# Battery-powered inspection ROV

**Who and why**
- A rental firm supplies harbour, dam and fish-farm crews with a small tethered underwater vehicle that runs on its own battery.
- Its units are knocked against hulls, carried by strangers and turned round overnight, so damage must be quick to repair.

**In the water**
- Works at 300 m, sealed to IP68, in sea and fresh water.
- Makes way against a 2-knot current. Holds heading, roll and pitch while looking at a wall.
- Rises by itself if power fails, with no more than 0.5 kg of lift in either water.
- Carries 4 kg of customer equipment, weighed in air.
- Runs for one hour of slow inspection per charge.
- All thrust stops if the link is lost.

**Seeing**
- 1080p live picture, with the view turning at least 50° up and 50° down.
- At least 5,000 lm, aimed by hand from level to 35° down.

**Handling**
- No more than 660 mm wide, 510 mm long and 330 mm high, to fit the firm's cases.
- No more than 20 kg in air. Two people lift it by its sides with the equipment on.
- Fingers, ropes and hulls are kept off the sides of the propellers.

**Must fit**
- The firm's 16.8 V chargers.
- Its tether: 7.6 mm diameter, two signal pairs, 350 N working load, bent to no less than 20 mm radius.

**Upkeep**
- A flat battery is changed without opening the electronics.
- A damaged thruster is changed with hand tools and no cut wires.

**Volume and maker**
- 240 a year.
- The maker is a marine-equipment workshop with machining, sheet work, printing, welding and electronics benches. Regular suppliers cover castings, plastics, rubber, optics, forming and finishing.

**Design reasoning**

## What the brief turns into

At 300 m the water presses with 3 MPa. A 2-knot current (1.03 m/s) on a front of 0.595 × 0.295 m, with a drag coefficient of 1.2, pushes with ½ × 1025 × 1.2 × 0.176 × 1.06 = 115 N. Two people lifting about 20.6 kg put 101 N on each side. I add half as much again for a jerk, so a side must bear 150 N. The tether pulls with 350 N.

## Eight thrusters, four of them outside

Six thrusters, four level and two upright, would steer and dive, but two upright ones abreast cannot control pitch. Equipment on the front would then tip the view. Four upright ones, 244 mm apart along and 452 mm across, control both roll and pitch.

Placed inside the frame, the upright ones would need four 97 mm shafts through the 100 mm high float. That removes 3 litres of foam, or about 2 kg of lift. I put them outside the side plates, within guard wings, and the vehicle becomes 595 mm wide.

Each thruster gives 64 N before its grilles take their share. The level ones stand 35° off the long axis, for 4 × 64 × cos 35° = 210 N ahead and 147 N sideways. At 45° both would be 181 N, but the current mostly comes from ahead. One pair always runs astern and gives somewhat less.

## Two pressure housings

One housing would have to hold the 235 mm tray, the 141 mm pack and 39 mm of switchgear. With 52 mm of end spigots and 60 mm of dome end it comes to 527 mm before any rear connector, and the brief allows 510. Every battery change would also open the electronics. So there are two tubes: electronics above, battery below.

Both are turned from 6061-T6 with 5.5 mm walls. The larger, 110 mm outside, would collapse as a long unsupported tube at 2E/(1−ν²) × (t/D)³ = 155,000 × (5.5/104.5)³ = 23 MPa, more than seven times the load. Two O-rings seal each flange, and a face O-ring seals each cap.

The weakest lid is the rear electronics cap, 10 mm thick over an 89 mm opening, with nineteen ports. A plain disc would see 1.25 × 3 × 44.5²/10² = 74 MPa. The ports leave 8.3 of every 18.5 mm, which raises it to about 165 MPa against a yield of about 240.

## A frame that takes knocks

Side, bottom and support plates are 10 mm HDPE, routed from sheet. It neither corrodes nor holds a dent, and it is slightly lighter than water. Screws pull on square nuts in floored pockets, because threads in HDPE would strip. Two 5 mm dowels per support plate take the shear. The tether's 350 N puts 175 N on each. It pulls 14 mm above the dowels, which stand 26 mm apart, and that adds 188 N across the first. Together they make 257 N, or 6.4 MPa over the 8 mm that enters the side plate.

The wings are 12 mm thick. With 150 N at the middle of the rail, each neck beside a duct bends under 75 N × 71 mm. On 17 × 12 mm that is 13 MPa, where HDPE yields at about 25. At 10 mm thick it would be 18.8 MPa and the wing would bend 1.7 times as far.

If the two middle brackets take everything, each bears 75 N × 114 mm = 8.6 N m. That is 137 MPa at the 15 × 5 mm root, and at most 195 MPa across the bolt hole. They are sawn from aluminium angle.

## A thruster that runs wet

A shaft seal at 3 MPa would wear and leak, so the motor is flooded: a potted stator inside a magnet ring, with plastic bushes running in water. To make 64 N through the 79 mm throat round a 41 mm hub, water must leave at √(64/(1025 × 0.00357)) = 4.2 m/s. That is 134 W of jet power. At 65 per cent efficiency and 3,800 rpm the shaft needs 0.52 N m. The motor gives 0.5 continuously and 0.8 at peak, so full thrust is for short spells.

Going ahead, 64 N on a 75 mm² bush flange is 0.85 MPa at 1.6 m/s. That is hard work for plastic even in water, so the bushes are wearing parts, and their maker must confirm that load or the flange must grow.

Hands lift right beside the duct ends, and the 19 mm between hub and wall would let a finger onto the blades. So two rings cross the stator base's arms at the inlet, and two cross the duct's vanes at the outlet. They leave slots under 6 mm with the blades 10 mm behind, which is what ISO 13857 asks for a slot that wide. They are moulded with their parts and cover 17 per cent of the throat. At a drag coefficient of 1, each pair takes ½ × 1025 × 0.00061 × 4.2² = 5.5 N, which leaves about 53 N of the 64.

Duct, stator base, nose and propellers are needed in 1,920 sets a year, enough for injection moulds. They are polycarbonate with walls mostly near 2.2 mm and draft along the pull. The duct's foot needs a slide in its mould. The radial screw holes and cable hole are drilled afterwards, to spare further side cores. Machined and routed pieces suit the other volumes.

## Floating level in two waters

A cover of rigid foam at 0.3 g/cm³ sits high, and four stainless weights of 205 g sit low, so the vehicle rights itself. Pockets under the cover trim it. I estimate 16.4 litres displaced and 0.2 kg of lift in sea water. Fresh water takes away 16.4 × 0.025 = 0.41 kg, and removing two weights returns 0.36 kg.

## Looking and lighting

The camera tilts 60° each way behind an acrylic dome; turning the vehicle does the panning. Camera and cradle weigh about 20 g. Even 10 mm off the axis they need 0.002 N m, and the servo gives 0.08.

Four 1,500 lm lamps at the corners light more evenly than two stronger ones beside the lens. Each turns on one screw, while a second, 20 mm away, runs in a curved slot from 10° up to 40° down. Tightening both clamps it.

## Current, cables and tether

The pack holds 14.8 V × 18 Ah = 266 Wh. Lamps and electronics take about 80 W, which leaves 186 W for slow thrust over an hour. All eight motors at full power would draw 196 A. Software holds the sum to 90 A, the switch trips at 120 A and a 100 A fuse backs it up.

Speed controllers sit under an aluminium tray that leads their heat to the rear flange and the water. Thruster cables are tied under the support plates and run aft in the cover's tunnel, clear of the ducts. A keyed wet-mate plug joins the two housings.

The tether takes half a turn round a 38 mm hub, a centreline radius of 22.8 mm. A fluted cap squeezes it there from 7.6 to 6.2 mm, and a slack tail runs on to the socket.

## Building and repairing

Thrusters and lamps come first, then the support plates with cradles and level thrusters. The battery housing is strapped to the bottom plate and the sides close round it. Upright thrusters, wings and lamps follow. The electronics are wired on a rest above the frame before their tube slides on. Tether clamp and cover come last.

To change the pack, unplug it outside, undo two lock screws with an angled key, since the rear ducts block a straight one, lever out the rear flange and pull the inner plug. To change a thruster, take off the cover, loosen the clamps, undo the two rear lock screws, draw off the electronics tube, unplug the motor, push its contacts out of the plug, undo the port's nut and the thruster's four foot screws, and snip the cable tie. The flange's 82 mm throat covers part of the outer ports' nuts, so for those the rear cap is unscrewed too.

## Check against the brief

- **300 m, IP68:** tubes and caps hold a single dive by calculation; the rear cap's fatigue at its port edges has still to be worked out. The lamps' glass sees 1.25 × 3 × 10.5²/4² = 26 MPa, where toughened glass bears about 120. The start knob, the charging and tether sockets and the vent and blank plugs are bought without a stated depth, so the whole is to be tested.
- **2 knots:** 115 N needed. Four motors at full power would draw half of 196 A, or 98 A, so the 90 A limit can hold the 210 N down to about 198 N. The grilles leave some 53 of every 64 N, or about 164 N in all. The weaker astern pair, the inflow at speed and the tether's drag, about 5 N for each metre across the current, come off that. The length of tether it can pull must be worked out, then tested with the grilles on.
- **Heading, roll and pitch:** each has thrusters to control it; steadiness to be tested.
- **Lift up to 0.5 kg:** about 0.2 kg in sea and 0.15 kg in fresh water; to be tested, also at depth, where the foam is squeezed.
- **4 kg equipment:** 39 N at the middle of the bottom plate's 330 mm front arm gives 3,200 N mm, or 4.4 MPa on 44 × 10 mm; met. Trim covers only 2 kg of weight in sea water, with a foam block in the cover's pockets that isn't in the model yet, and 0.36 kg less in fresh, where two weights are already off, so denser equipment needs its own float.
- **One hour:** to be tested.
- **Stop on lost link:** provided in the controller; to be tested.
- **Picture and tilt:** 1080p, 60° each way; met. The cover's front edge blocks the view beyond about 68° above level, so at full upward tilt it cuts off the top of the picture. At the 50° asked for, 18° above the middle stays clear; the lens must suit that or the edge be set back.
- **Light:** 6,000 lm, 10° up to 40° down; both met. But the cover stands only 0.3 mm from the heads of the upper lamps' screws, so aiming those with it on is missed until it gets openings for a key.
- **Size:** 595 × 460 × 295 mm over the cover screws; met.
- **Mass:** specified at 15 kg, though with its foam and cables it comes to an estimated 16.6 kg. Either is under 20; to be weighed.
- **Lifting by the sides:** 150 N a side is met with the hand at the middle of the rail, which springs an estimated 8.5 mm. It is missed beside a duct, where one neck could carry nearly all of it and see 26 MPa, so crews must lift at the middle. The side plates' slots have the cover close behind and give fingers only 13 mm, so the wings are the handles. Strangers will also grip beside a duct, so before release the wings and all their brackets must be made to bear 150 N wherever the rail is held, and a pull beside each duct and at both ends of the rail has to prove it. One bracket may then bear 150 N × 114 mm = 17.1 N m, which is 274 MPa at its present root and over the yield. A stronger shape that clears the side plates' slots, the ducts and the cover has still to be worked out, and the model doesn't have it.
- **Propellers guarded:** met at the sides by ducts, plates and wings. At the duct ends the rings keep fingers off the blades, though a line thinner than their slots can still get in. What they take from the 64 N has to be measured.
- **16.8 V charger:** accepted through the charging socket, if the firm confirms that its chargers give no more than 10 A. The diode behind it drops a few tenths of a volt, so the pack stops short of full; the charge reached is to be tested.
- **Tether:** four pins take both pairs. The bend is 22.8 mm at the centreline but 19 mm at its inside, where cable limits are usually measured, so the firm must say which its 20 mm means, or the hub must grow to 40 mm. The slack tail must be laid no tighter; grip at 350 N to be tested.
- **Battery change:** met.
- **Thruster change:** no wire is cut; met. It does open the electronics, so a vacuum test must follow.
- **240 a year:** the processes suit it. The main switch is laid out for this tube and must be made to order.

design.py (build123d, millimetres) builds the pieces and their assembly, and ends with product, the parts list, where each made piece names the folder of its shop programs. Its other words: bodies: what moves as one, the first standing still; joins: how the copies of a body hold; joints: a tree, each at 0 in the pose drawn; holds_by: the pair that keeps a setting, or hand, or load; stops: copies that meet at the end of a range; cables: drawn only; order: each copy with the way it comes from, and how far; show: about six seconds of the product at work; carries: the load of its use; yearly: how many are made in a year; spec: the ratings, loads, sizes and flows of such a product; drives: what moves each axis; tools: tool points with their payload; balances: it walks, flies, swims or balances. Part 1 of 4:

FILE: design.py
"""Eight-thruster inspection ROV for 300 m. x is to port, -y forward, z up from the skids."""
import functools
from collections import namedtuple
from math import atan2, cos, degrees, hypot, pi, radians, sin, sqrt, tan

from build123d import *


SIDES = (1, -1)  # port, starboard
CORNERS = [(1, -1), (1, 1), (-1, 1), (-1, -1)]
BASE = (Align.CENTER, Align.CENTER, Align.MIN)
TOP = (Align.CENTER, Align.CENTER, Align.MAX)
CLEAR = {2: 2.4, 2.5: 2.9, 3: 3.4, 4: 4.5, 5: 5.5, 6: 6.6, 10: 10.2, 24: 24.2}  # clearance holes
LEAD_IN, EDGE_BREAK = 0.5, 0.3

# Frame: black HDPE sheet. A corner is (x, y, its radius, the bow of the edge that follows).
PLATE = 10
PLATE_EDGE = 1.5
SIDE_IN = 165
SIDE_OUT = SIDE_IN + PLATE
NOSE_Y, TAIL_Y = -222, 238
SIDE_OUTLINE = [(-139, 0, 30), (144, 0, 20), (TAIL_Y, 76, 20), (TAIL_Y, 178, 150, -2), (217, 259, 20, -12), (-206, 261, 20, -2), (NOSE_Y, 160, 300), (NOSE_Y, 68, 20)]
SIDE_WINDOW = [(-126, 27, 12), (143, 27, 40), (187, 62, 12), (149, 167, 12, -9), (-131, 167, 12), (-169, 61, 6)]
HANDLE_SLOT = [(-98, 231, 5), (84, 231, 8), (72, 254, 8), (-84, 254, 8)]
LIFTING_SLOT = [(132, 231, 7), (204, 226, 7), (200, 243, 7), (133, 250, 7)]
FRONT_STRUT_SLOT = [(-201, 70, 4), (-162, 158, 5), (-197, 158, 5)]
REAR_STRUT_SLOT = [(219, 70, 5), (218, 158, 5), (180, 158, 5)]
SPARE_D = 5.5
SKID_HOLES = [(y, 11) for y in (-134, -51, 0, 51, 134)]
TOP_HOLES_Y = -3
TOP_HOLES = [(TOP_HOLES_Y + s * y, z) for s in SIDES for y, z in ((102, 256), (50, 262))]
CENTRE_HOLES = [(TOP_HOLES_Y + y, z) for y, z in ((-10, 262), (0, 262), (10, 262), (-10, 220), (10, 220))]
ROSETTE_Z, ROSETTE_R = 212, 10
FLOOR_Z = 13
FLOOR_TOP = FLOOR_Z + PLATE
FLOOR_SCREW_Y = 101
FLOOR_QUARTER = [(0, 115, 200, 3), (SIDE_IN, 126, 0), (SIDE_IN, 82, 0, 2), (56, 63, 15)]  # mirrored both ways
FLOOR_HOLES = [(63, 91, 5), (67, 96, 3), (136, 99, 3)]  # x, y, diameter
DECK_Z = 175
DECK_TOP = DECK_Z + PLATE
DECK_IN, DECK_FROM, DECK_TO, DECK_CORNER = 65, 60, 215, 18
DECK_SCREWS_Y, DECK_DOWELS_Y = (96, 150), (110, 136)
DOWEL, DOWEL_DEEP, DOWEL_HOLE = (5, 20), 12, 5.1  # two locate each support plate in its side plate and take the shear
NUT_WALL, NUT_POCKET, NUT_RELIEF, EDGE_HOLE_DEPTH = 7, (4.4, 8.3), 2, 18  # for a square nut M5
NUT_FLOOR, SQUARE_NUT = 1.5, (8, 4)  # the pocket's floor holds the nut on its screw's axis
BOLT_HIGH = NUT_FLOOR + SQUARE_NUT[0] / 2
TIE_AT, TIE_TURN, TIE_PITCH, TIE_HOLE, TIE_STRAP = (116, 74), -30, 16, 4, (2.5, 1)  # two thruster cables are tied under each support plate
LAMP_TIES, LAMP_TIE_PITCH = [((153, 123), 0), ((134, 68), -20)], 7.5  # place and turn of the ties of a lower lamp's cable
RELIEF_GRID = [side - 0.65 * NUT_RELIEF for side in NUT_POCKET]
WING_Z, WING_T = 178, 12
WING_TOP = WING_Z + WING_T
WING_OUTLINE = [(SIDE_OUT, -210, 3), (289, -160, 42, -8.5), (289, 168, 25, -2), (SIDE_OUT, 235, 3)]
WING_NECK_Y = 55
WING_WINDOW = [(SIDE_IN, -38, 0), (212, -WING_NECK_Y, 30, -2), (281, -40, 8), (281, 40, 8, -2), (212, WING_NECK_Y, 30), (SIDE_IN, 38, 0)]
GUARD_AT, GUARD_R, GUARD_MOUTH = (226.5, 122), 51.5, 68
BRACKET_LEG, BRACKET_T, BRACKET_W, BRACKET_HOLE, BRACKET_ROOT = 18, 5, 15, 11, 2
BRACKETS = [(-196, -1), (-67, 1), (67, 1), (220, -1)]  # y, and above or below the wing
BALLAST = (55, 40, 12)  # 205 g each, screwed on from below; two come off for fresh water
BALLAST_Y, BALLAST_HOLE_X, BALLAST_SINK, BALLAST_INSERT = (-62, -21, 21, 62), 10, 9.2, (5, 8)
THIMBLE_AT, THIMBLE_D, THIMBLE_SCREW_R = (96, 196), 64, 11  # on top of a support plate, clear of the thrusters; two screws keep it from turning
TETHER_D, TETHER_SQUEEZE = 7.6, 1.4  # the tether takes half a turn round the hub and is clamped there, between flange and cap
THIMBLE_ROOT, THIMBLE_FLANGE = 38, 5.8  # it is bent to three diameters
THIMBLE_T = THIMBLE_FLANGE + TETHER_D - TETHER_SQUEEZE  # the cap is drawn down until it seats on the hub
THIMBLE_CAP_T, THIMBLE_MOUTH = 5, 1
FLUTES, FLUTE_D, FLUTE_DEEP, FLUTE_FROM = 18, 5, 1.2, 21.5  # the jacket swells into the cap's flutes
KEEPER_R, KEEPER_ANGLES = 29, (190, 270, 350)  # three screws bar the groove behind the tether

# Buoyancy cover
COVER_HALF, COVER_TOP, COVER_EDGE = 162, 285, 6
COVER_FRONT, COVER_REAR = -DECK_TO, 202
NOSE_KNEE, NOSE_R, BROW_R = 200, 110, 35
ARCH_R, ARCH_EDGE = 73, 3
ARCH_LAND_R, ARCH_LAND_Y = 120, 295.5  # an upright cut blunts the arch's rear edge
BEAD_R, BEAD_HIGH, BEAD_OUT = 16, 1.5, 4.5
HOLLOW_R, CHANNEL_TOP = 12, 246
HOLLOWS = [(0, 284, -146, 6, 253), (0, 200, -18, 70, 215), (0, 166, 40, 146, 215), *[(s * 113, 58, -190, -120, 248) for s in SIDES]]  # x, width, front, rear and roof of the flooded pockets, which trim lift and pitch and vent into the tunnel
NOTCH_W, NUT_NOTCH_DEEP, NUT_NOTCH_TOP, HEAD_RECESS, FOOT_RECESS_D, THIMBLE_RECESS = 22, 6, 208, 5, 38, (70, 22)
POST_X, POSTS_Y, POST_D, POST_HOLE, POST_THREAD = 98, (-97, 80), 10, 10.5, (13, 16)
POST_SOCKET_D, POST_FOOT = 9.9, 5  # each post's knurled foot is pressed into its support plate, so it does not turn with the cover's screw
COLLAR_D, COLLAR_H, COLLAR_DISH = 17.5, 8, (16, 2)  # the recess takes a bright washer

# Pressure housings. Tube
Housing = namedtuple("Housing", "y z od bore length rim pcd throat nut_room face_seal cap clamp_y")
UPPER = Housing(y=0, z=196, od=110, bore=100, length=300, rim=122, pcd=114, throat=82, nut_room=89, face_seal=94, cap=10, clamp_y=132)
LOWER = Housing(y=9, z=79, od=86, bore=76, length=240, rim=95, pcd=87, throat=56, nut_room=63, face_seal=68, cap=8, clamp_y=44)
TUBE_WALL, MOUTH_STEP, MOUTH_DEEP, SEAL_LEAD, SEAL_DEEP = 5.5, 0.8, 8.5, 2.5, 28
RIM_T, SPIGOT, SPIGOT_PLAY, PILOT, LOCK_AT = 7, 26, 0.08, 8, 4.5
RADIAL_CORD, GROOVE_W, GROOVE_DEEP, GROOVES_AT = 3, 4, 2.5, (12.5, 19)
FACE_CORD, FACE_GROOVE_W, FACE_GROOVE_DEEP = 2, 2.7, 1.5
CAP_SCREWS, NUT_ROOM_DEEP = 6, 6
PRY_NOTCH, PRY_ANGLE, PRY_R, PRY_WALL = (12, 2), 60, 3, 1  # two notches under each rim take a blade
LOCK_HOLE, TRAY_HOLE = (5, 6.2), (6, 7.5)  # M3: depth of the thread, and of its hole
TAB_OUT, TAB_W, TAB_R = 3, 22, 4
DOME_R, DOME_WALL, DOME_FLANGE_D, DOME_FLANGE_T, DOME_PLAY = 48, 5, 106, 5, 0.3
DOME_Y = -(UPPER.length / 2 + RIM_T + DOME_FLANGE_T)
PORT_D, PORT_LONG, PORT_HEAD, PORT_FLATS, PORT_SEAL = 10, 15, 16.5, 14, (10.5, 1.5)  # M10 x 1; a tube spanner passes over each fitting to its hexagon
PORT_FLANGE, PORT_SHOULDER, PORT_HIGH, GRIP_Z = 2.5, 8, 18, (22, 35)  # what a hand turns stands above the penetrators
OUTER_RING, INNER_RING, LOWER_RING = 36, 18.5, 22
UPPER_PORTS = [(OUTER_RING, 15 + 30 * k) for k in range(12)] + [(INNER_RING, 60 * k) for k in range(6)] + [(0, 0)]  # radius, angle from +x
VENT_PORT, TETHER_PORT, DEPTH_PORT, SPARE_PORT = (OUTER_RING, 75), (OUTER_RING, 105), (INNER_RING, 60), (INNER_RING, 120)
LOWER_PORTS = KNOB_PORT, RELIEF_PORT, CHARGING_PORT = [(LOWER_RING, angle) for angle in (270, 330, 210)]
SOCKET_PORT, SOCKET_D, SOCKET_PITCH, SOCKET_SEAL = (13, 90), 24, 1.5, (25, 2)  # the battery's wet-mate socket, M24 x 1.5
SOCKET_HEAD, SOCKET_FLATS, SOCKET_NUT_FLATS, SOCKET_NOSE = 38, 36, 30, (33, 28)  # its nose is M33 x 1.5
POWER_PIN, SIGNAL_PIN, GUIDE_PIN = (8, 11, 17), (2, 4.5, 12), (3, 3, 19)  # diameter, that of its sealing boot, and length
POWER_PITCH, SIGNAL_PITCH, SMALL_PINS_Y, BOOT_LONG = 14, 7, 10, 6  # the guide pin stands across from the signal pins, so the plug goes in one way only
BATTERY_PLUG, PLUG_THREAD, POLE_X, POLE_Y, SIGNAL_Y, SIGNAL_CABLE_D = (40, 27), 12, 5, 3, 6.5, 4
CLAMP_W, CLAMP_WALL, LINER_T, CLAMP_GAP, CLAMP_R = 15, 7, 1, 0.5, 4
CLAMP_HOLE_X, STRAP_HOLE_X, EAR_OUT, SADDLE_FOOT_X, SADDLE_HOLE = 72, 57, 7, 40, (11.5, 14)
CRADLE_HOLE_X = 84
EAR_T = UPPER.z - DECK_TOP

# Thruster: z runs from the inlet's lip to the tail, the foot faces +x
FOOT_X, FOOT_Z, FOOT_PITCH, FOOT_RIM = 51, 28, 19, 4.2  # four M3 on a 19 square
UPRIGHT_Y, UPRIGHT_Z = 122, 175
LEVEL_AT, LEVEL_ANGLE = (104, 145), 35  # the foot's middle, and degrees off the long axis
DUCT_R, DUCT_LONG, DUCT_DRAFT, THROAT_R, THROAT_Z, EXIT_R, SHELL = 48.5, 46, 0.4, 39.5, 29.5, 46, 2.2
LIP_Z, CORING_Z = 4, 36
CORNER_R, ARM_FILLET = SHELL / 2, 1.5  # inside corners of hub and propeller, and both ends of each arm, are rounded with half their wall
SHUT_OFF = 3  # the draft of notches and steps at which a mould's steel shuts on steel
RIB_R, RIB_W, RIB_FLAT, RIB_END = 50, 11, 13, 23
LUG_W, LUG_TOP, LUG_SCREW_Z, LUG_R, LUG_PLAY, LUG_SEAT_R, LUG_SEAT_W = 8, 13, 8.5, (41.7, 46.1), 0.2, 48.1, 5.4
LUG_SEAT_MOUTH = LUG_SEAT_W / 2 + (LUG_SCREW_Z - LIP_Z) * tan(radians(SHUT_OFF))  # half the seat's width at the inlet
SMALL_PILOT = 1.7  # for a tapping screw 2.2
HUB_R, TAIL_KNEE, TAIL_TIP, TIP_R = 20.6, 38, 71, 1.8
VANE_T, VANE_TOP = 2.6, 44.5
HUB_Z, ARM_ROOT_Z, NOSE_KNEE_Z, NOSE_TIP, NOSE_BOW = -12, -7.5, -20, -49, 5.4
ARM_T, NOSE_SCREW_R, NOSE_FLOOR, WELL_D, BOSS_D, PILOT_D = 3.2, 15, 3, 6.2, 6.5, 2.3
GRILLE_R, GRILLE_T, GRILLE_ENDS = (26.7, 33.6), (1.6, 1.2), (0, 35.5)  # rings across arms and vanes leave slots under 6; their thickness at root and edge, and the edge's height at inlet and outlet
LEAD_AT, LEAD_HOLE, CABLE_D, CABLE_HOLE = (3, 8.5), 4.6, 6.3, 6.4
LEAD_COLLAR = 7.2  # carries the leads' hole up to the stator, which is bedded on it in epoxy and so shuts the hub's floor
CABLE_Z, JACKET_END_X, POTTING_Z = -3, 9, HUB_Z + 0.5  # the jacket ends inside the hub, 5 under the top of the resin
BLEED_D, WALL_BLEEDS, NOSE_BLEED = 2.5, [(25, 34.4), (-25, 34.4), (155, 7), (205, 7)], (4, 2.5)  # angle and height of the holes that flood the duct's wall
ROTOR_VENT_D, ROTOR_VENT_R = 3.5, 8.5  # four holes through rotor and propeller let the air out and flush the bush
VENT_D, VENT_Z, VENT_ANGLES = 2, -24, (154, 167, 180, 193, 206)
INSERT_D, INSERT_LONG = 4, 4
SHAFT_D, SHAFT_ENDS, SHAFT_PLAY, SHAFT_PRESS = 5, (-20, 32.5), 0.04, 0.03  # inside of the thruster
ROTOR_TOP, CLIP_GROOVE, CLIP = 30, (3.2, 0.65), (7, 0.6)  # DIN 6799 3.2 backs the press fit against the thrust
BUSH_OD, BUSH_LONG, BUSH_FLANGE, BUSH_T = 7, 5, 11, 1
BEARING_TUBE_D, BEARING_TUBE, END_PLAY = 11, (HUB_Z, 21), 0.1
STATOR_D, STATOR_Z, STATOR_POLES = 28, (6, 21), 9
RING_D, RING_BORE, RING_FROM, MAGNET_BORE, MAGNETS = 35, 32, 6.5, 29, 12
RING_SHORT = 0.5  # the ring ends so far under the rotor base's face, and is chamfered there, to clear the propeller's rounded corner
ROTOR_Z = BEARING_TUBE[1] + BUSH_T + END_PLAY
ROTOR_D, ROTOR_T, ROTOR_BOSS_D, PROP_SCREW_R = RING_BORE - 0.06, 4, 10, 11
SHAFT_COLLAR = (11, 6)
SHAFT_COLLAR_Z = BEARING_TUBE[0] - BUSH_T - END_PLAY - SHAFT_COLLAR[1]
PROP_R, PROP_PITCH, BLADES, BLADE_Z, PROP_FROM, HUB_DRAFT = 38.5, 80, 3, 18, 6, 0.4
BLADE_ROWS = [(15, -10, 8, 3.4), (21, -11.5, 9.5, 2.7), (27, -12, 9.5, 2.2), (33, -10.5, 8.5, 1.8), (39, -6, 6.5, 1.5)]  # x; y of the leading and the trailing edge; thickness
FOIL_BACK, FOIL_TAIL = 0.75, 0.8  # NACA four-digit sections: the share of the thickness that faces the inlet, and the thinnest trailing edge that fills
BLADE_SECTOR = (-42, 33)  # within these angles the mould parts along the pitch helix

# Lamp: z points along the beam from the bezel's face, x to the side plate
LAMP_D, LAMP_WAIST, LAMP_LONG, LAMP_PCD = 38.5, 34, 52, 33.5
BEZEL_T, BEZEL_BORE, LAMP_CAP_T, LAMP_FLANGE = 2.5, 23, 4.5, 5
GLASS_D, GLASS_T, LED_BORE, LED_Z, DRIVER_BORE, DRIVER_Z = 28, 4, 21, -12.5, 24, -39.5  # inside of the lamp
LAMP_CORD, LAMP_SEALS, LAMP_GROOVE_W, LAMP_GROOVE_DEEP = 1.5, (23, 26), 2, 1.15
LAMP_SPIGOT, GLAND_Y, GLAND_D, GLAND_HIGH, LAMP_WIRE_X, LAMP_WIRE_D = 1.5, 6.5, 8, 14, -6, 4
GLAND_SEAL, CUSHION_BORE = (8.3, 1.2), 25  # a second O-ring under the bezel takes up the glass's tolerance
LAMP_END_HOLE, LAMP_SIDE_HOLE, LAMP_SCREW_HOLE = (4.2, 4.9), (11.2, 12.5), 2.2  # depths of the M2 and M4 threads and their holes
LAMP_FLAT, LAMP_PIVOT, LAMP_ARM, LAMP_PAD = 15, 36, 20, (28, 12, 5)
LAMP_X = SIDE_OUT + LAMP_PAD[2] + LAMP_FLAT
LAMP_MOUNTS = [(-173, 245, 10), (-180, 72, 20)]  # pivot's y and z, degrees down
LAMP_AIM = (-10, 40)  # set with both screws slack and clamped by them, on wave washers
LAMP_CABLE_AT, LAMP_CABLE_HOLE, LAMP_CABLE_D = (-121, 237), 18, 4  # the hole passes the penetrator at the cable's end

# Electronics tray, in the upper tube: z from the tube's axis. Tray and rear bulkhead lead the controllers' heat into the flange
TRAY_W, TRAY_T, TRAY_Y, TRAY_NOTCH = 90, 5, (-112, 123), (44, 19)
BULKHEAD_D, BULKHEAD_BORE, BULKHEAD_T, LEDGE, LEDGE_SCREW_X = 98, 80, 4, (82, 10, 8), 35
REAR_BULKHEAD_T, TRAY_POST_R, TRAY_POST_ANGLES = 15, 44.5, (205, 250, 290, 335)
COMPUTER, COMPUTER_Y, COMPUTER_HOLES, COMPUTER_EDGE = (56, 85), -61, (49, 58), 3.5  # Raspberry Pi hole pattern
JACK_FACE_Y, NETWORK_AT, NETWORK_PLUG, USB_AT, USB_PLUG = COMPUTER_Y - COMPUTER[1] / 2, (-18, 7), (11.7, 22, 9), (1, 4), (15, 16, 7.5)  # RJ45 and USB-A: x, and height over the board
HEADER_AT, HEADER_PLUG = (24.5, -33.5), (5, 13, 16.5)
BOARD, BOARD_Y, BOARD_HOLES, BOARD_T = (70, 96), 36, (62, 88), 1.6
BOARD_POST, MODEM_POST, BAR_POST, POST_STUD = 6, 25, 6, 5
BAR, BAR_X, BAR_Y = (10, 168, 6), 8, 2
BAR_FIXINGS_Y, ESCS_Y, TAP_Y, FEED_Y = (-45.5, 30.5), (-66, -28, 10, 48), 70, 80
NEAR_TERMINALS_Y, FAR_TERMINALS_Y = [y - 10 for y in ESCS_Y], [y + 13 for y in ESCS_Y]  # for the controllers on the bar's own side, and for those across
TERMINALS_Y = [*NEAR_TERMINALS_Y, *FAR_TERMINALS_Y, TAP_Y]
ESC, ESC_X, LUG_T = (17, 32, 5), 31, 0.8
PHASE_SOCKET, PHASE_AT, PHASE_PLUG_HIGH, PHASE_NOSE, PHASE_WALL = (7.5, 19, 9), (-4, 6), 8, 7, 0.8  # a keyed socket stands on each controller's phase pads
PHASE_PIN, PHASE_PITCH, PHASE_PLAY = 3.5, 5.5, 0.1  # the plug's contacts pass port and nut bare, and clip into it afterwards
SENSOR, SENSOR_Y, SENSOR_HOLE_Z = (18, 6, 23), 100, -15
LEAD_FUSE, LEAD_FUSE_AT = (22, 10, 9), (33, 84)
COMPASS, COMPASS_AT = (3, 14, 14), (-131, -2.5)
PLUGS = {**{f"thruster {4 * i + k + 1}": (s * 30, -30 + 9 * k) for i, s in enumerate(SIDES) for k in range(4)},
         **{f"lamp {2 * i + k + 1}": (s * 30, 21 + 11 * k) for i, s in enumerate(SIDES) for k in range(2)},
         "supply": (0, 41), "depth": (18, 43), "current": (-18, 43), "leak": (-30, 9), "modem": (30, 9), "servo": (-16, -43), "computer": (14, -43),
         "compass": (-2, -43), "battery leak": (-21, -22)}

# Camera: tilts about x through the dome's centre. It pans by the vehicle's yaw
TILT = 60
CRADLE_D, CRADLE_T, CRADLE_BACK, CHEEK_T, CHEEK_R = 38, 2.5, 5, 3.5, 5
LENS_D, LENS_OUT, CAMERA, CAMERA_HOLES, CAMERA_BOSS = 14, 9, 25, 21, 3
LENS_NOTCH = (23, 4)  # over the two notches above and below the lens, and their width
SERVO, SERVO_TOP_X, SERVO_AXIS, SERVO_EARS, SERVO_HOLES, SERVO_EAR_X = (15, 12, 23), -21.5, 6, 32, 28, -24.5
SERVO_EAR_T, SERVO_PLATE_T, SPLINE_D, HORN_T, HORN_ARM, HORN_PILOT = 2, 4.5, 4, 2.5, 9.5, 2
FORK_T, FORK_GAP, PIVOT_PIN, PRINT_PLAY = 4, 0.5, (3, 8), 0.3
FORK_TOP, FORK_LOW_FOR = 7, 29  # so high and so far the fork keeps under the computer's plugs

# Battery, in the lower tube. The switch and the fuses sit on an aluminium disc that is bolted to the rear flange, and come out with it
PACK_D, PACK_LONG = 74, 141
PAD_BORE, PAD_T, PAD_SQUEEZED = 54, 6, 4
PACK_FROM = LOWER.y - LOWER.length / 2 + SPIGOT + PAD_SQUEEZED
CARRIER_T, CARRIER_SLOT, CARRIER_SLOT_Y, PROBE_HOLE = 5, (42, 11), 17.5, (4, -25)
GROMMET = (1.6, 5.6, 4.6)  # bore, head and lip, for the leak probe's lead
CARRIER_POST_R, CARRIER_POST, CARRIER_STUD, STOP_T, STOP_SINK = 32, 30, 10, 4, 6.9
MAIN_SWITCH, MAIN_SWITCH_Y, MODULE_HOLES, OUTPUT_X, OUTPUT_Z, OUTPUT_BLOCK = (46, 34, 10), -5, 30, 9, 6, (28, 2.5, 8)
FUSE, FUSE_Y, FUSE_HOLES, FUSE_BODY = (41, 12, 1), 6, 30, (16, 12, 4)  # MIDI, ISO 8820-5: two M5
CHARGING_FUSE, CHARGING_FUSE_AT, FUSE_SOCKET = (3.8, 11, 12), (-19.5, -13), 5
PACK_PLUG, PACK_PLUG_Y, PACK_PIN, SHROUD, SHROUD_PLAY = (27, 12, 16), -13, (8, 8.5), (1.5, 10), 0.15  # one plug for both poles; its nose and the shroud (wall, height) are square at one end and round at the other
PACK_COIL_R, PACK_COIL_FROM, PACK_LEADS_Z, PACK_OUTLET = 20, -35, (14.5, 21), (8, 10, 14.5)  # the leads leave one above the other, along the circle in which their slack lies


def polar(r, angle):
    return r * cos(radians(angle)), r * sin(radians(angle))


def facing(at, way, x=None):
    """The place of a piece whose z points along way."""
    return Location(Plane(origin=at, z_dir=way, x_dir=x))


def outline(corners):
    """A face through corners, each with its radius and the bow of the edge that follows it."""
    with BuildSketch() as face:
        with BuildLine():
            for a, b in zip(corners, [*corners[1:], corners[0]]):
                if len(a) > 3 and a[3]:
                    SagittaArc(a[:2], b[:2], a[3])
                else:
                    Line(a[:2], b[:2])
        make_face()
        for corner in corners:
            if len(corner) > 2 and corner[2]:
                fillet(face.vertices().sort_by_distance((*corner[:2], 0))[0], corner[2])
    return face.sketch


def section(corners):
    """The same as radius and height, to be revolved about z."""
    return Plane.XZ * outline(corners)


def nut_pockets(places):
    """What is cut from a plate on z = 0 for its square nuts: each pocket has a floor, and a relief drilled through in each corner."""
    with BuildPart(mode=Mode.PRIVATE) as pockets:
        with Locations(*[(x, y, NUT_FLOOR) for x, y in places]):
            Box(*NUT_POCKET, PLATE - NUT_FLOOR, align=BASE)
            with GridLocations(*RELIEF_GRID, 2, 2):
                Cylinder(NUT_RELIEF / 2, 2 * PLATE)
    return pockets.part


NUT_X = SIDE_IN - NUT_WALL - NUT_POCKET[0] / 2
DECK_EDGE_HOLES = [(y, BOLT_HIGH, CLEAR[5], EDGE_HOLE_DEPTH) for y in DECK_SCREWS_Y] + [(y, PLATE / 2, DOWEL[0], DOWEL_DEEP) for y in DECK_DOWELS_Y]
FOOT_HOLES = [(a * FOOT_PITCH / 2, b * FOOT_PITCH / 2) for a, b in CORNERS]
THIMBLE_SCREWS, THIMBLE_CAP_SCREWS = ([polar(s * THIMBLE_SCREW_R, angle) for s in SIDES] for angle in (0, 90))
BRACKET_SCREWS_Z = [(WING_TOP if up > 0 else WING_Z) + up * BRACKET_HOLE for _, up in BRACKETS]


# ---------------------------------------------------------------- frame

def make_side_plate():
    with BuildPart() as plate:
        with BuildSketch():
            add(outline(SIDE_OUTLINE))
            for opening in (SIDE_WINDOW, HANDLE_SLOT, LIFTING_SLOT, FRONT_STRUT_SLOT, REAR_STRUT_SLOT):
                add(outline(opening), mode=Mode.SUBTRACT)
            with Locations(LAMP_CABLE_AT):
                Circle(LAMP_CABLE_HOLE / 2, mode=Mode.SUBTRACT)
        extrude(amount=PLATE / 2, both=True)
        fillet([e for f in plate.faces().filter_by(Axis.Z) for e in f.edges()], PLATE_EDGE)
        with BuildSketch():
            with Locations(*SKID_HOLES, *TOP_HOLES):
                Circle(SPARE_D / 2)
            with Locations(*CENTRE_HOLES):
                Circle(CLEAR[4] / 2)
            with Locations((TOP_HOLES_Y, ROSETTE_Z)):
                with PolarLocations(ROSETTE_R, 4):
                    Circle(CLEAR[3] / 2)
            with Locations(*[(s * y, DECK_Z + PLATE / 2) for s in SIDES for y in DECK_DOWELS_Y]):
                Circle(DOWEL_HOLE / 2)
            with Locations(*[(s * FLOOR_SCREW_Y, FLOOR_Z + BOLT_HIGH) for s in SIDES], *[(s * y, DECK_Z + BOLT_HIGH) for s in SIDES for y in DECK_SCREWS_Y]):
                Circle(CLEAR[5] / 2)
            with Locations(*[(s * UPRIGHT_Y + a, UPRIGHT_Z + FOOT_Z + b) for s in SIDES for a, b in FOOT_HOLES]):
                Circle(CLEAR[3] / 2)
            with Locations(*[(y, z) for (y, _), z in zip(BRACKETS, BRACKET_SCREWS_Z)], *[mount[:2] for mount in LAMP_MOUNTS]):
                Circle(CLEAR[4] / 2)
            for y, z, _ in LAMP_MOUNTS:  # curved slots for aiming the lamps
                play = degrees((CLEAR[4] - 4) / 2 / LAMP_ARM)
                SlotArc(Edge.make_circle(LAMP_ARM, Plane.XY.shift_origin((y, z, 0)), 180 + LAMP_AIM[0] + play, 180 + LAMP_AIM[1] - play), CLEAR[4])
        extrude(amount=PLATE, both=True, mode=Mode.SUBTRACT)
    return plate.part


def make_bottom_plate():
    (_, waist, blend, bow), (x, outer, _), (_, inner, _, arm_bow), (spine, root, radius) = FLOOR_QUARTER
    half = [(0, waist, blend, bow), (x, outer), (x, inner, 0, -arm_bow), (spine, root, radius), (spine, -root, radius, -arm_bow), (x, -inner), (x, -outer, 0, bow)]
    with BuildPart() as plate:
        extrude(outline(half + [(-c[0], -c[1], *c[2:]) for c in half]), PLATE)
        fillet([e for e in plate.edges().group_by(Axis.Z)[-1] if abs(e.center().X) < SIDE_IN - 1], PLATE_EDGE)
        with BuildSketch():
            for hole_x, hole_y, d in FLOOR_HOLES:
                with GridLocations(2 * hole_x, 2 * hole_y, 2, 2):
                    Circle(d / 2)
            with Locations(*[(s * BALLAST_HOLE_X, y) for s in SIDES for y in BALLAST_Y]):
                Circle(BALLAST_INSERT[0] / 2)
            with GridLocations(2 * SADDLE_FOOT_X, 2 * LOWER.clamp_y, 2, 2):
                Circle(CLEAR[4] / 2)
        extrude(amount=PLATE, mode=Mode.SUBTRACT)
        add(nut_pockets([(a * NUT_X, b * FLOOR_SCREW_Y) for a, b in CORNERS]), mode=Mode.SUBTRACT)
        with Locations(*[facing((a * SIDE_IN, b * FLOOR_SCREW_Y, BOLT_HIGH), (a, 0, 0)) for a, b in CORNERS]):
            Cylinder(CLEAR[5] / 2, EDGE_HOLE_DEPTH, align=TOP, mode=Mode.SUBTRACT)
    return plate.part


def make_support_plate():
    """Drawn for the port quarter; turned round, it serves the starboard bow."""
    with BuildPart() as plate:
        with BuildSketch():
            add(outline([(DECK_IN, DECK_FROM, DECK_CORNER), (SIDE_IN, DECK_FROM), (SIDE_IN, DECK_TO), (DECK_IN, DECK_TO, DECK_CORNER)]))
            with Locations(Location(LEVEL_AT, LEVEL_ANGLE)):
                with Locations(*FOOT_HOLES):
                    Circle(CLEAR[3] / 2, mode=Mode.SUBTRACT)
            with Locations((CRADLE_HOLE_X, UPPER.clamp_y)):
                Circle(CLEAR[4] / 2, mode=Mode.SUBTRACT)
            with Locations(THIMBLE_AT):
                with Locations(*THIMBLE_SCREWS):
                    Circle(CLEAR[6] / 2, mode=Mode.SUBTRACT)
            for at, turn, pitch in [(TIE_AT, TIE_TURN, TIE_PITCH), *[(*tie, LAMP_TIE_PITCH) for tie in LAMP_TIES]]:
                with Locations(Location(at, turn)):
                    with GridLocations(pitch, 0, 2, 1):
                        Circle(TIE_HOLE / 2, mode=Mode.SUBTRACT)
        extrude(amount=PLATE)
        with Locations(*[(POST_X, abs(y), PLATE) for y in POSTS_Y]):
            CounterBoreHole(CLEAR[5] / 2, POST_SOCKET_D / 2, POST_FOOT)
        add(nut_pockets([(NUT_X, y) for y in DECK_SCREWS_Y]), mode=Mode.SUBTRACT)
        for y, z, d, deep in DECK_EDGE_HOLES:
            with Locations(facing((SIDE_IN, y, z), (1, 0, 0))):
                Cylinder(d / 2, deep, align=TOP, mode=Mode.SUBTRACT)
    return plate.part


def make_mirrored_support_plate():
    """For the port bow and the starboard quarter."""
    with BuildPart() as plate:
        add(mirror(make_support_plate(), Plane.XZ, mode=Mode.PRIVATE))
    return plate.part


def make_guard_wing():
    with BuildPart() as wing:
        with BuildSketch() as plan:
            add(outline(WING_OUTLINE))
            add(outline(WING_WINDOW), mode=Mode.SUBTRACT)
            with Locations(*[(GUARD_AT[0], s * GUARD_AT[1]) for s in SIDES]):
                Circle(GUARD_R, mode=Mode.SUBTRACT)
                Rectangle(2 * GUARD_R, GUARD_MOUTH, align=(Align.MAX, Align.CENTER), mode=Mode.SUBTRACT)
            fillet([v for v in plan.vertices() if abs(abs(abs(v.Y) - GUARD_AT[1]) - GUARD_MOUTH / 2) < 0.01 or abs(v.Y) < GUARD_AT[1] / 2 and v.X < SIDE_OUT + 0.01], 3)
        extrude(amount=WING_T / 2, both=True)
        fillet([e for f in wing.faces().filter_by(Axis.Z) for e in f.edges()], PLATE_EDGE)
        with Locations(*[(SIDE_OUT + BRACKET_HOLE, y) for y, _ in BRACKETS]):
            Hole(CLEAR[4] / 2)
    return wing.part


BRACKET_SECTION = [(0, 0), (BRACKET_LEG, 0), (BRACKET_LEG, BRACKET_T), (BRACKET_T, BRACKET_T, BRACKET_ROOT), (BRACKET_T, BRACKET_LEG), (0, BRACKET_LEG)]


def make_wing_bracket():
    with BuildPart() as bracket:
        extrude(outline(BRACKET_SECTION), BRACKET_W / 2, both=True)
        with Locations(facing((BRACKET_HOLE, 0, 0), (0, 1, 0)), facing((0, BRACKET_HOLE, 0), (1, 0, 0))):
            Hole(CLEAR[4] / 2)
    return bracket.part


def make_ballast():
    with BuildPart() as weight:
        Box(*BALLAST, align=TOP)
        with Locations(*[facing((s * BALLAST_HOLE_X, 0, -BALLAST[2]), (0, 0, -1)) for s in SIDES]):
            CounterSinkHole(CLEAR[4] / 2, BALLAST_SINK / 2, BALLAST[2], 90)
    return weight.part


def cable_tie(pitch, d):
    """Drawn shut through the plate and round cables of that diameter; z = 0 is the plate's underside."""
    wide, thick = TIE_STRAP
    web = (pitch - sqrt(TIE_HOLE**2 - wide**2)) / 2  # the strap bears on the inner side of each hole
    turn = lambda x, low, high, r: outline([(-x, low, r), (x, low, r), (x, high), (-x, high)])
    with BuildPart() as tie:
        with BuildSketch(Plane.XZ):
            add(turn(web + thick, -d - thick, PLATE + thick, d / 2 + thick))
            add(turn(web, -d, PLATE, d / 2), mode=Mode.SUBTRACT)
        extrude(amount=wide / 2, both=True)
        with Locations((web, 0, PLATE)):
            Box(5, 4.7, 3.6, align=BASE)
    return tie.part


KEEPERS = [polar(KEEPER_R, angle) for angle in KEEPER_ANGLES]


def thimble_profile():
    """Radius and height of the hub and the flange, from the top down."""
    r, hub = THIMBLE_D / 2, THIMBLE_ROOT / 2
    return [(hub - EDGE_BREAK, THIMBLE_T), (hub, THIMBLE_T - EDGE_BREAK), (hub, THIMBLE_FLANGE), (r - THIMBLE_MOUTH, THIMBLE_FLANGE), (r, THIMBLE_FLANGE - THIMBLE_MOUTH), (r, LEAD_IN), (r - LEAD_IN, 0)]


def make_tether_thimble():
    with BuildPart() as thimble:
        revolve(section([(0, THIMBLE_T), *thimble_profile(), (0, 0)]))
        for d, places in ((6, THIMBLE_SCREWS), (5, THIMBLE_CAP_SCREWS), (3, KEEPERS)):
            with Locations(*places):
                Hole(d / 2)
    return thimble.part


def make_thimble_cap():
    """z = 0 is the fluted face, which bears on the tether."""
    r = THIMBLE_D / 2
    with BuildPart() as flute:
        with BuildSketch(Plane.XY.offset(FLUTE_DEEP - FLUTE_D / 2)):
            SlotCenterPoint((r, 0), (FLUTE_FROM, 0), FLUTE_D)
            split(bisect_by=Plane.XZ)
        revolve(axis=Axis((0, 0, FLUTE_DEEP - FLUTE_D / 2), (1, 0, 0)))
    with BuildPart() as lid:
        revolve(section([(0, 0), (r - THIMBLE_MOUTH, 0), (r, THIMBLE_MOUTH), (r, THIMBLE_CAP_T - LEAD_IN), (r - LEAD_IN, THIMBLE_CAP_T), (0, THIMBLE_CAP_T)]))
        with PolarLocations(0, FLUTES):
            add(flute.part, mode=Mode.SUBTRACT)
        for d, places in ((5, THIMBLE_CAP_SCREWS), (3, KEEPERS)):
            with Locations(*places):
                Hole(CLEAR[d] / 2)
    return lid.part


# ---------------------------------------------------------------- cover

def arch_edge(along):
    """A point of the arch's rim on the nose, the nose's normal there, and the way out from the arch. along: degrees from the port foot; past 0 and 180 it runs on straight down."""
    def rim(a):
        x, z = polar(ARCH_R, a) if 0 <= a <= 180 else (ARCH_R, ARCH_R * radians(a)) if a < 0 else (-ARCH_R, ARCH_R * radians(180 - a))
        rise = max(UPPER.z + z - NOSE_KNEE, 0)
        run = sqrt(NOSE_R**2 - rise**2)
        return Vector(x, COVER_FRONT + NOSE_R - run, UPPER.z + z), Vector(0, -run, rise) / NOSE_R
    point, normal = rim(along)
    return point, normal, (rim(along + 0.1)[0] - rim(along - 0.1)[0]).cross(normal).normalized()


BROW_RISE = COVER_TOP - BROW_R - NOSE_KNEE
BROW_BACK = NOSE_R - sqrt((NOSE_R - BROW_R) ** 2 - BROW_RISE**2)  # from each end to where the top is flat
NOSE_TURN = degrees(atan2(BROW_RISE, NOSE_R - BROW_BACK))
NUT_NOTCHES = [(s * (COVER_HALF + NOTCH_W / 2 - NUT_NOTCH_DEEP), y) for s in SIDES for y, up in BRACKETS if up > 0]
HEAD_RECESSES = [(s * x, y) for s in SIDES for x, y in (LEVEL_AT, TIE_AT)]


def make_cover():
    with BuildPart() as cover:
        with BuildSketch(Plane.YZ):
            with BuildLine():
                for end, way in ((COVER_FRONT, 1), (COVER_REAR, -1)):
                    foot = Line((end, DECK_TOP), (end, NOSE_KNEE))
                    nose = JernArc(foot @ 1, (0, 1), NOSE_R, -way * NOSE_TURN)
                    JernArc(nose @ 1, nose % 1, BROW_R, -way * (90 - NOSE_TURN))
                Line((COVER_FRONT + BROW_BACK, COVER_TOP), (COVER_REAR - BROW_BACK, COVER_TOP))
                Line((COVER_FRONT, DECK_TOP), (COVER_REAR, DECK_TOP))
            make_face()
        extrude(amount=COVER_HALF, both=True)
        fillet([e for f in cover.faces().filter_by(Axis.X) for e in f.edges() if e.center().Z > DECK_TOP + 1], COVER_EDGE)
        # raised bead round the arch
        with BuildSketch(*[Plane(p + out * BEAD_OUT - n * (BEAD_R - BEAD_HIGH), -n, n.cross(out)) for p, n, out in map(arch_edge, range(-15, 196, 10))]):
            Circle(BEAD_R)
        loft()
        split(bisect_by=Plane.XY.offset(DECK_TOP))
        # tunnel over the electronics tube
        with BuildSketch(Plane.XZ):
            with Locations((0, UPPER.z - ARCH_R)):
                SlotCenterToCenter(2 * ARCH_R, 2 * ARCH_R, rotation=90)
        extrude(amount=2 * DECK_TO, both=True, mode=Mode.SUBTRACT)
        fillet([e for e in cover.edges() if e.bounding_box().max.Y < COVER_FRONT + NOSE_R / 3 and (e @ 0.5).Z > DECK_TOP + 1
                and abs(hypot((e @ 0.5).X, max((e @ 0.5).Z - UPPER.z, 0)) - ARCH_R) < 0.01], ARCH_EDGE)
        with Locations((0, ARCH_LAND_Y)):
            Hole(ARCH_LAND_R)
        for x, wide, front, rear, roof in HOLLOWS:
            with BuildSketch(Plane.XY.offset(DECK_TOP)):
                with Locations((x, (front + rear) / 2)):
                    RectangleRounded(wide, rear - front, HOLLOW_R)
            extrude(amount=roof - DECK_TOP, mode=Mode.SUBTRACT)
        with Locations((0, LAMP_CABLE_AT[0], DECK_TOP)):  # channel for the upper lamps' cables
            Box(2 * SIDE_IN, NOTCH_W, CHANNEL_TOP - DECK_TOP, align=BASE, mode=Mode.SUBTRACT)
        with Locations(*[(x, y, DECK_TOP) for x, y in NUT_NOTCHES]):
            Cylinder(NOTCH_W / 2, NUT_NOTCH_TOP - DECK_TOP, align=BASE, mode=Mode.SUBTRACT)
        with BuildSketch(Plane.XY.offset(DECK_TOP)):  # room for the heads of screws and cable ties
            with Locations(*HEAD_RECESSES):
                Circle(FOOT_RECESS_D / 2)
        extrude(amount=HEAD_RECESS, mode=Mode.SUBTRACT)
        with Locations((-THIMBLE_AT[0], THIMBLE_AT[1], DECK_TOP)):
            Cylinder(THIMBLE_RECESS[0] / 2, THIMBLE_RECESS[1], align=BASE, mode=Mode.SUBTRACT)
        with Locations(*[(s * POST_X, y, COVER_TOP) for s in SIDES for y in POSTS_Y]):
            Hole(POST_HOLE / 2)
    return cover.part


POST_LONG = COVER_TOP - DECK_TOP + POST_FOOT


def make_cover_post():
    """z = 0 is the end of its foot, which has a straight knurl DIN 82 RAA 0.8."""
    with BuildPart() as post:
        Cylinder(POST_D / 2, POST_LONG, align=BASE)
        chamfer(post.edges().filter_by(GeomType.CIRCLE), LEAD_IN)
        with Locations(facing((0, 0, POST_LONG), (0, 0, 1)), facing((0, 0, 0), (0, 0, -1))):
            Cylinder(5 / 2, POST_THREAD[0], align=TOP, mode=Mode.SUBTRACT)
            Cylinder(4.2 / 2, POST_THREAD[1], align=TOP, mode=Mode.SUBTRACT)
    return post.part


def make_cover_collar():
    r, (mouth, deep) = COLLAR_D / 2, COLLAR_DISH
    with BuildPart() as collar:
        revolve(section([(CLEAR[5] / 2, 0), (r, 0), (r, COLLAR_H - EDGE_BREAK), (r - EDGE_BREAK, COLLAR_H), (mouth / 2, COLLAR_H), (mouth / 2, COLLAR_H - deep), (CLEAR[5] / 2, COLLAR_H - deep)]))
    return collar.part


# ---------------------------------------------------------------- pressure housings

def tube_end(h):
    """Radius and depth of the tube's mouth: room for the lock screws, a lead-in of 18 degrees and the seal bore."""
    r = h.bore / 2
    return [(r + MOUTH_STEP + LEAD_IN, 0), (r + MOUTH_STEP, LEAD_IN), (r + MOUTH_STEP, MOUTH_DEEP), (r, MOUTH_DEEP + SEAL_LEAD), (r, SEAL_DEEP), (h.od / 2 - TUBE_WALL, SEAL_DEEP + 1)]


def tube(h):
    end = [(h.od / 2, LEAD_IN), (h.od / 2 - LEAD_IN, 0), *tube_end(h)]
    with BuildPart() as body:
        revolve(section([(r, h.length / 2 - z) for r, z in end] + [(r, z - h.length / 2) for r, z in end[::-1]]))
        with Locations(*[facing((0, 0, s * (h.length / 2 - LOCK_AT)), (1, 0, 0)) for s in SIDES]):
            Cylinder(CLEAR[3] / 2, h.rim, mode=Mode.SUBTRACT)
    return body.part


def make_electronics_tube():
    return tube(UPPER)


def make_battery_tube():
    return tube(LOWER)


def spigot(h):
    """Radius and height of the flange's outside, from the spigot's end to the rim."""
    r = (h.bore - SPIGOT_PLAY) / 2
    pilot = h.bore / 2 + MOUTH_STEP - 0.1
    return [(r - LEAD_IN, -SPIGOT), (r, 1.5 - SPIGOT), (r, -PILOT - 1), (pilot, -PILOT), (pilot, 0), (h.rim / 2 - LEAD_IN, 0), (h.rim / 2, LEAD_IN)]


def pry_notches(h):
    with BuildSketch() as notches:
        with PolarLocations(h.bore / 2 + MOUTH_STEP + PRY_WALL, 2, PRY_ANGLE):
            RectangleRounded(h.rim - h.bore, PRY_NOTCH[0], PRY_R, align=(Align.MIN, Align.CENTER))
    return notches.sketch


def flange(h, tray_holes=()):
    """z = 0 is the shoulder that meets the tube's end. One that carries a tray has its holes, and room for the nuts of the cap's fittings."""
    inner = h.throat / 2
    mouth = [(h.nut_room / 2, RIM_T), (h.nut_room / 2, RIM_T - NUT_ROOM_DEEP)] if tray_holes else []
    face = RIM_T - NUT_ROOM_DEEP if tray_holes else RIM_T
    with BuildPart() as body:
        revolve(section([*spigot(h), (h.rim / 2, RIM_T - LEAD_IN), (h.rim / 2 - LEAD_IN, RIM_T), *mouth, (inner + LEAD_IN, face), (inner, face - LEAD_IN), (inner, LEAD_IN - SPIGOT), (inner + LEAD_IN, -SPIGOT)]))
        extrude(pry_notches(h), PRY_NOTCH[1], mode=Mode.SUBTRACT)
        with BuildSketch(*[Plane.XY.offset(-z) for z in GROOVES_AT]):
            Circle(h.bore / 2)
            Circle(h.bore / 2 - GROOVE_DEEP, mode=Mode.SUBTRACT)
        extrude(amount=-GROOVE_W, mode=Mode.SUBTRACT)
        with BuildSketch(Plane.XY.offset(RIM_T)):
            Circle((h.face_seal + FACE_CORD + FACE_GROOVE_W) / 2)
            Circle((h.face_seal + FACE_CORD - FACE_GROOVE_W) / 2, mode=Mode.SUBTRACT)
        extrude(amount=-FACE_GROOVE_DEEP, mode=Mode.SUBTRACT)
        with PolarLocations(h.pcd / 2, CAP_SCREWS, 90):
            Cylinder(3 / 2, RIM_T, align=BASE, mode=Mode.SUBTRACT)
        with Locations(*[facing((s * (h.bore / 2 + MOUTH_STEP), 0, -LOCK_AT), (s, 0, 0)) for s in SIDES]):
            Cylinder(3 / 2, LOCK_HOLE[0], align=TOP, mode=Mode.SUBTRACT)
            Cylinder(2.5 / 2, LOCK_HOLE[1], align=TOP, mode=Mode.SUBTRACT)
        for x, y in tray_holes:
            with Locations((x, -y, -SPIGOT)):
                Cylinder(3 / 2, TRAY_HOLE[0], align=BASE, mode=Mode.SUBTRACT)
                Cylinder(2.5 / 2, TRAY_HOLE[1], align=BASE, mode=Mode.SUBTRACT)
    return body.part


TRAY_POSTS = [polar(TRAY_POST_R, angle) for angle in TRAY_POST_ANGLES]  # x and height over the axis
CARRIER_POSTS = [polar(CARRIER_POST_R, 90 + 120 * k) for k in range(3)]


def make_electronics_flange():
    return flange(UPPER, TRAY_POSTS)


def make_dome_flange():
    return flange(UPPER)


def make_battery_flange():
    return flange(LOWER, CARRIER_POSTS)


def cap_plan(h):
    """A disc with a tab at each side to pry it off, and its screw holes."""
    with BuildSketch() as plan:
        Circle(h.rim / 2 + TAB_OUT)
        Rectangle(2 * h.rim, TAB_W, mode=Mode.INTERSECT)
        Circle(h.rim / 2)
        fillet([v for v in plan.vertices() if abs(abs(v.Y) - TAB_W / 2) < 0.01 and hypot(v.X, v.Y) > h.rim / 2 + 1], 1)
        fillet([v for v in plan.vertices() if abs(abs(v.Y) - TAB_W / 2) < 0.01 and hypot(v.X, v.Y) < h.rim / 2 + 0.01], TAB_R * 0.6)
        with PolarLocations(h.pcd / 2, CAP_SCREWS, 90):
            Circle(CLEAR[3] / 2, mode=Mode.SUBTRACT)
    return plan.sketch


def cap(h, ports=()):
    with BuildPart() as body:
        extrude(cap_plan(h), h.cap)
        for r, angle in ports:
            with Locations(polar(r, -angle)):
                Hole(CLEAR[PORT_D] / 2)
    return body.part


def make_electronics_cap():
    return cap(UPPER, UPPER_PORTS)


def make_battery_front_cap():
    return cap(LOWER)


def make_battery_rear_cap():
    with BuildPart() as body:
        add(cap(LOWER, LOWER_PORTS))
        with Locations(polar(SOCKET_PORT[0], -SOCKET_PORT[1])):
            Hole(CLEAR[SOCKET_D] / 2)
    return body.part


def make_dome_ring():
    with BuildPart() as ring:
        extrude(cap_plan(UPPER), UPPER.cap)
        Hole(DOME_R + DOME_PLAY)
        Cylinder(DOME_FLANGE_D / 2 + DOME_PLAY, DOME_FLANGE_T, align=BASE, mode=Mode.SUBTRACT)
    return ring.part


def make_dome():
    with BuildPart() as dome:
        with Locations((0, 0, DOME_FLANGE_T)):
            Sphere(DOME_R, arc_size1=0, align=BASE)
        Cylinder(DOME_FLANGE_D / 2, DOME_FLANGE_T, align=BASE)
        with Locations((0, 0, DOME_FLANGE_T)):
            Sphere(DOME_R - DOME_WALL, arc_size1=0, align=BASE, mode=Mode.SUBTRACT)
        Cylinder(DOME_R - DOME_WALL, DOME_FLANGE_T, align=BASE, mode=Mode.SUBTRACT)
    return dome.part


def strap_plan(h, hole_x):
    """Half a ring with an ear at each side; y = 0 is the tube's axis."""
    seat = h.od / 2 + LINER_T
    with BuildSketch() as plan:
        Circle(seat + CLAMP_WALL)
        Rectangle(2 * (hole_x + EAR_OUT), 2 * EAR_T)
        fillet([v for v in plan.vertices() if abs(v.Y - EAR_T) < 0.01 and abs(v.X) < hole_x], CLAMP_R)
        Circle(seat, mode=Mode.SUBTRACT)
        split(bisect_by=Plane.XZ.offset(-CLAMP_GAP), keep=Keep.BOTTOM)
    return plan.sketch


def strap(h, hole_x):
    with BuildPart() as body:
        extrude(strap_plan(h, hole_x), CLAMP_W / 2, both=True)
        with Locations(*[facing((s * hole_x, 0, 0), (0, 1, 0)) for s in SIDES]):
            Cylinder(CLEAR[4] / 2, 2 * EAR_T, mode=Mode.SUBTRACT)
    return body.part


def make_tube_clamp():
    return strap(UPPER, CLAMP_HOLE_X)


def make_tube_cradle():
    """The clamp's lower half. It is screwed to two support plates, and the upper half is screwed into it."""
    with BuildPart() as cradle:
        extrude(strap_plan(UPPER, CRADLE_HOLE_X), CLAMP_W / 2, both=True)
        with Locations(*[facing((s * x, 0, 0), (0, 1, 0)) for s in SIDES for x in (CLAMP_HOLE_X, CRADLE_HOLE_X)]):
            Cylinder(4 / 2, 2 * EAR_T, mode=Mode.SUBTRACT)
    return cradle.part


def make_battery_strap():
    return strap(LOWER, STRAP_HOLE_X)

def saddle_plan():
    wide, foot = STRAP_HOLE_X + EAR_OUT, SADDLE_FOOT_X + EAR_OUT
    with BuildSketch() as plan:
        add(outline([(-wide, CLAMP_GAP), (wide, CLAMP_GAP), (wide, 2 * EAR_T, CLAMP_R), (foot, SADDLE_HIGH), (-foot, SADDLE_HIGH), (-wide, 2 * EAR_T, CLAMP_R)]))
        Circle(LOWER.od / 2 + LINER_T, mode=Mode.SUBTRACT)
    return plan.sketch


SADDLE_HIGH = LOWER.z - FLOOR_TOP
SADDLE_HOLES = [facing((s * x, y, 0), (0, way, 0)) for s in SIDES for x, y, way in ((STRAP_HOLE_X, CLAMP_GAP, -1), (SADDLE_FOOT_X, SADDLE_HIGH, 1))]


def make_battery_saddle():
    with BuildPart() as saddle:
        extrude(saddle_plan(), CLAMP_W / 2, both=True)
        with Locations(*SADDLE_HOLES):
            Cylinder(4 / 2, SADDLE_HOLE[0], align=TOP, mode=Mode.SUBTRACT)
            Cylinder(3.3 / 2, SADDLE_HOLE[1], align=TOP, mode=Mode.SUBTRACT)
    return saddle.part


def liner(h):
    with BuildPart() as strip:
        Cylinder(h.od / 2 + LINER_T, CLAMP_W)
        Hole(h.od / 2 - 0.1)
        split(bisect_by=Plane.XZ.offset(-2 * CLAMP_GAP), keep=Keep.BOTTOM)
    return strip.part


def make_tube_liner():
    return liner(UPPER)


def make_battery_liner():
    return liner(LOWER)


def fitting(*shape, bore=0, d=PORT_D, long=PORT_LONG, head=PORT_HEAD, flats=PORT_FLATS, seal=PORT_SEAL):
    """A bulkhead fitting on z = 0: its thread, a flange with its O-ring's groove, a hexagon."""
    groove, deep = seal[0] / 2 + seal[1] + 0.3, 0.77 * seal[1]
    with BuildPart() as body:
        revolve(section([(0, -long), (d / 2 - LEAD_IN, -long), (d / 2, LEAD_IN - long), (d / 2, deep), (groove, deep), (groove, 0), (head / 2, 0), (head / 2, PORT_FLANGE), (0, PORT_FLANGE)]))
        with BuildSketch(Plane.XY.offset(PORT_FLANGE)):
            RegularPolygon(flats / 2, 6, major_radius=False)
        extrude(amount=PORT_SHOULDER - PORT_FLANGE)
        if shape:
            revolve(section([(0, PORT_SHOULDER), (shape[0][0], PORT_SHOULDER), *shape]))
        if bore:  # the cable is potted into it
            Hole(bore / 2)
    return body.part


def make_penetrator():
    return fitting((6.5, PORT_HIGH - 1), (5.5, PORT_HIGH), (0, PORT_HIGH), bore=CABLE_D + 0.3)


def make_vent_plug():
    low, high = GRIP_Z
    return fitting((4.5, low), (6.8, low), (6.8, high, 1), (0, high))


def make_blank_plug():
    return fitting()


def make_depth_sensor():
    return fitting((6, 9), (5, 11), (1.6, 11), (1.6, 9), (0, 9))


def make_tether_socket():
    low, high = GRIP_Z
    return fitting((6, low), (6.8, low), (6.8, high, 0.5), (5, high), (5, low + 4), (0, low + 4))


def make_charging_socket():
    return fitting((6, 10), (7.5, 10), (7.5, GRIP_Z[0] - 1, 1.5), (0, GRIP_Z[0] - 1))


def make_relief_valve():
    return fitting((5, 10), (6.8, 10), (6.8, PORT_HIGH, 1), (0, PORT_HIGH))


def make_start_knob():
    low, high = GRIP_Z
    return fitting((4, low), (9, low), (9, high, 2), (0, high))


WET_PINS = [*[((s * POWER_PITCH / 2, 0), POWER_PIN) for s in SIDES], *[((s * SIGNAL_PITCH / 2, SMALL_PINS_Y), SIGNAL_PIN) for s in SIDES], ((0, -SMALL_PINS_Y), GUIDE_PIN)]
PLUG_Z = SOCKET_NOSE[1] - PLUG_THREAD  # where the sleeve's mouth stands on the socket


def wet_pins(z, further=0):
    """The plug's pins in their boots, hanging from the face z."""
    with BuildPart(mode=Mode.PRIVATE) as pins:
        for (x, y), (d, boot, long) in WET_PINS:
            with Locations((x, y, z)):
                Cylinder(d / 2, long + further, align=TOP)
                Cylinder(boot / 2, BOOT_LONG + further, align=TOP)
    return pins.part


def make_battery_socket():
    """The live side: its contacts are sunk in the nose."""
    d, high = SOCKET_NOSE
    with BuildPart() as body:
        add(fitting((d / 2, high - LEAD_IN), (d / 2 - LEAD_IN, high), (0, high), d=SOCKET_D, head=SOCKET_HEAD, flats=SOCKET_FLATS, seal=SOCKET_SEAL))
        add(wet_pins(high, LEAD_IN), mode=Mode.SUBTRACT)
    return body.part


def make_battery_plug():
    """Its locking sleeve screws onto the socket's nose; z = 0 is the sleeve's mouth."""
    (d, long), nose = BATTERY_PLUG, SOCKET_NOSE[0] / 2
    with BuildPart() as body:
        revolve(section([(nose, 0), (d / 2, 0), (d / 2, PLUG_THREAD + 4, 1), (nose - 2, PLUG_THREAD + 4), (nose - 3, long, 2), (0, long), (0, PLUG_THREAD), (nose, PLUG_THREAD)]))
        add(wet_pins(PLUG_THREAD))
    return body.part


def make_lamp_gland():
    return fitting((5.3, GLAND_HIGH - 1.5), (4, GLAND_HIGH), (0, GLAND_HIGH), bore=LAMP_CABLE_D + 0.3, d=GLAND_D, long=LAMP_CAP_T + LAMP_SPIGOT, head=13, flats=11, seal=GLAND_SEAL)


# ---------------------------------------------------------------- thruster

def arm_places(turn=0):
    return [Rot(0, 0, turn + 90 * k) for k in range(4)]


def grille_rings(root, edge):
    """Sections of the rings that keep fingers off the blades. They narrow from the mould's parting plane to their edge."""
    wide, thin = GRILLE_T[0] / 2, GRILLE_T[1] / 2
    return [section([(r - wide, root), (r - thin, edge, 0.5), (r + thin, edge, 0.5), (r + wide, root)]) for r in GRILLE_R]


def lugs(inner, outer, wide):
    with BuildSketch() as plan:
        Circle(outer)
        Circle(inner, mode=Mode.SUBTRACT)
        add(Rectangle(2 * DUCT_R, wide, mode=Mode.PRIVATE) + Rectangle(wide, 2 * DUCT_R, mode=Mode.PRIVATE), mode=Mode.INTERSECT)
    return plan.sketch


def screw_seat(out):
    """The notch in a rib that takes a radial screw's head; it is open to the inlet."""
    r = LUG_SEAT_W / 2
    bow = r * tan(radians(45 - SHUT_OFF / 2))  # the arch runs on from the leaning sides
    return extrude(Plane.YZ.offset(LUG_SEAT_R) * outline([(-LUG_SEAT_MOUTH, LIP_Z), (-r, LUG_SCREW_Z, 0, bow), (r, LUG_SCREW_Z), (LUG_SEAT_MOUTH, LIP_Z)]), out, dir=(1, 0, 0), mode=Mode.PRIVATE)
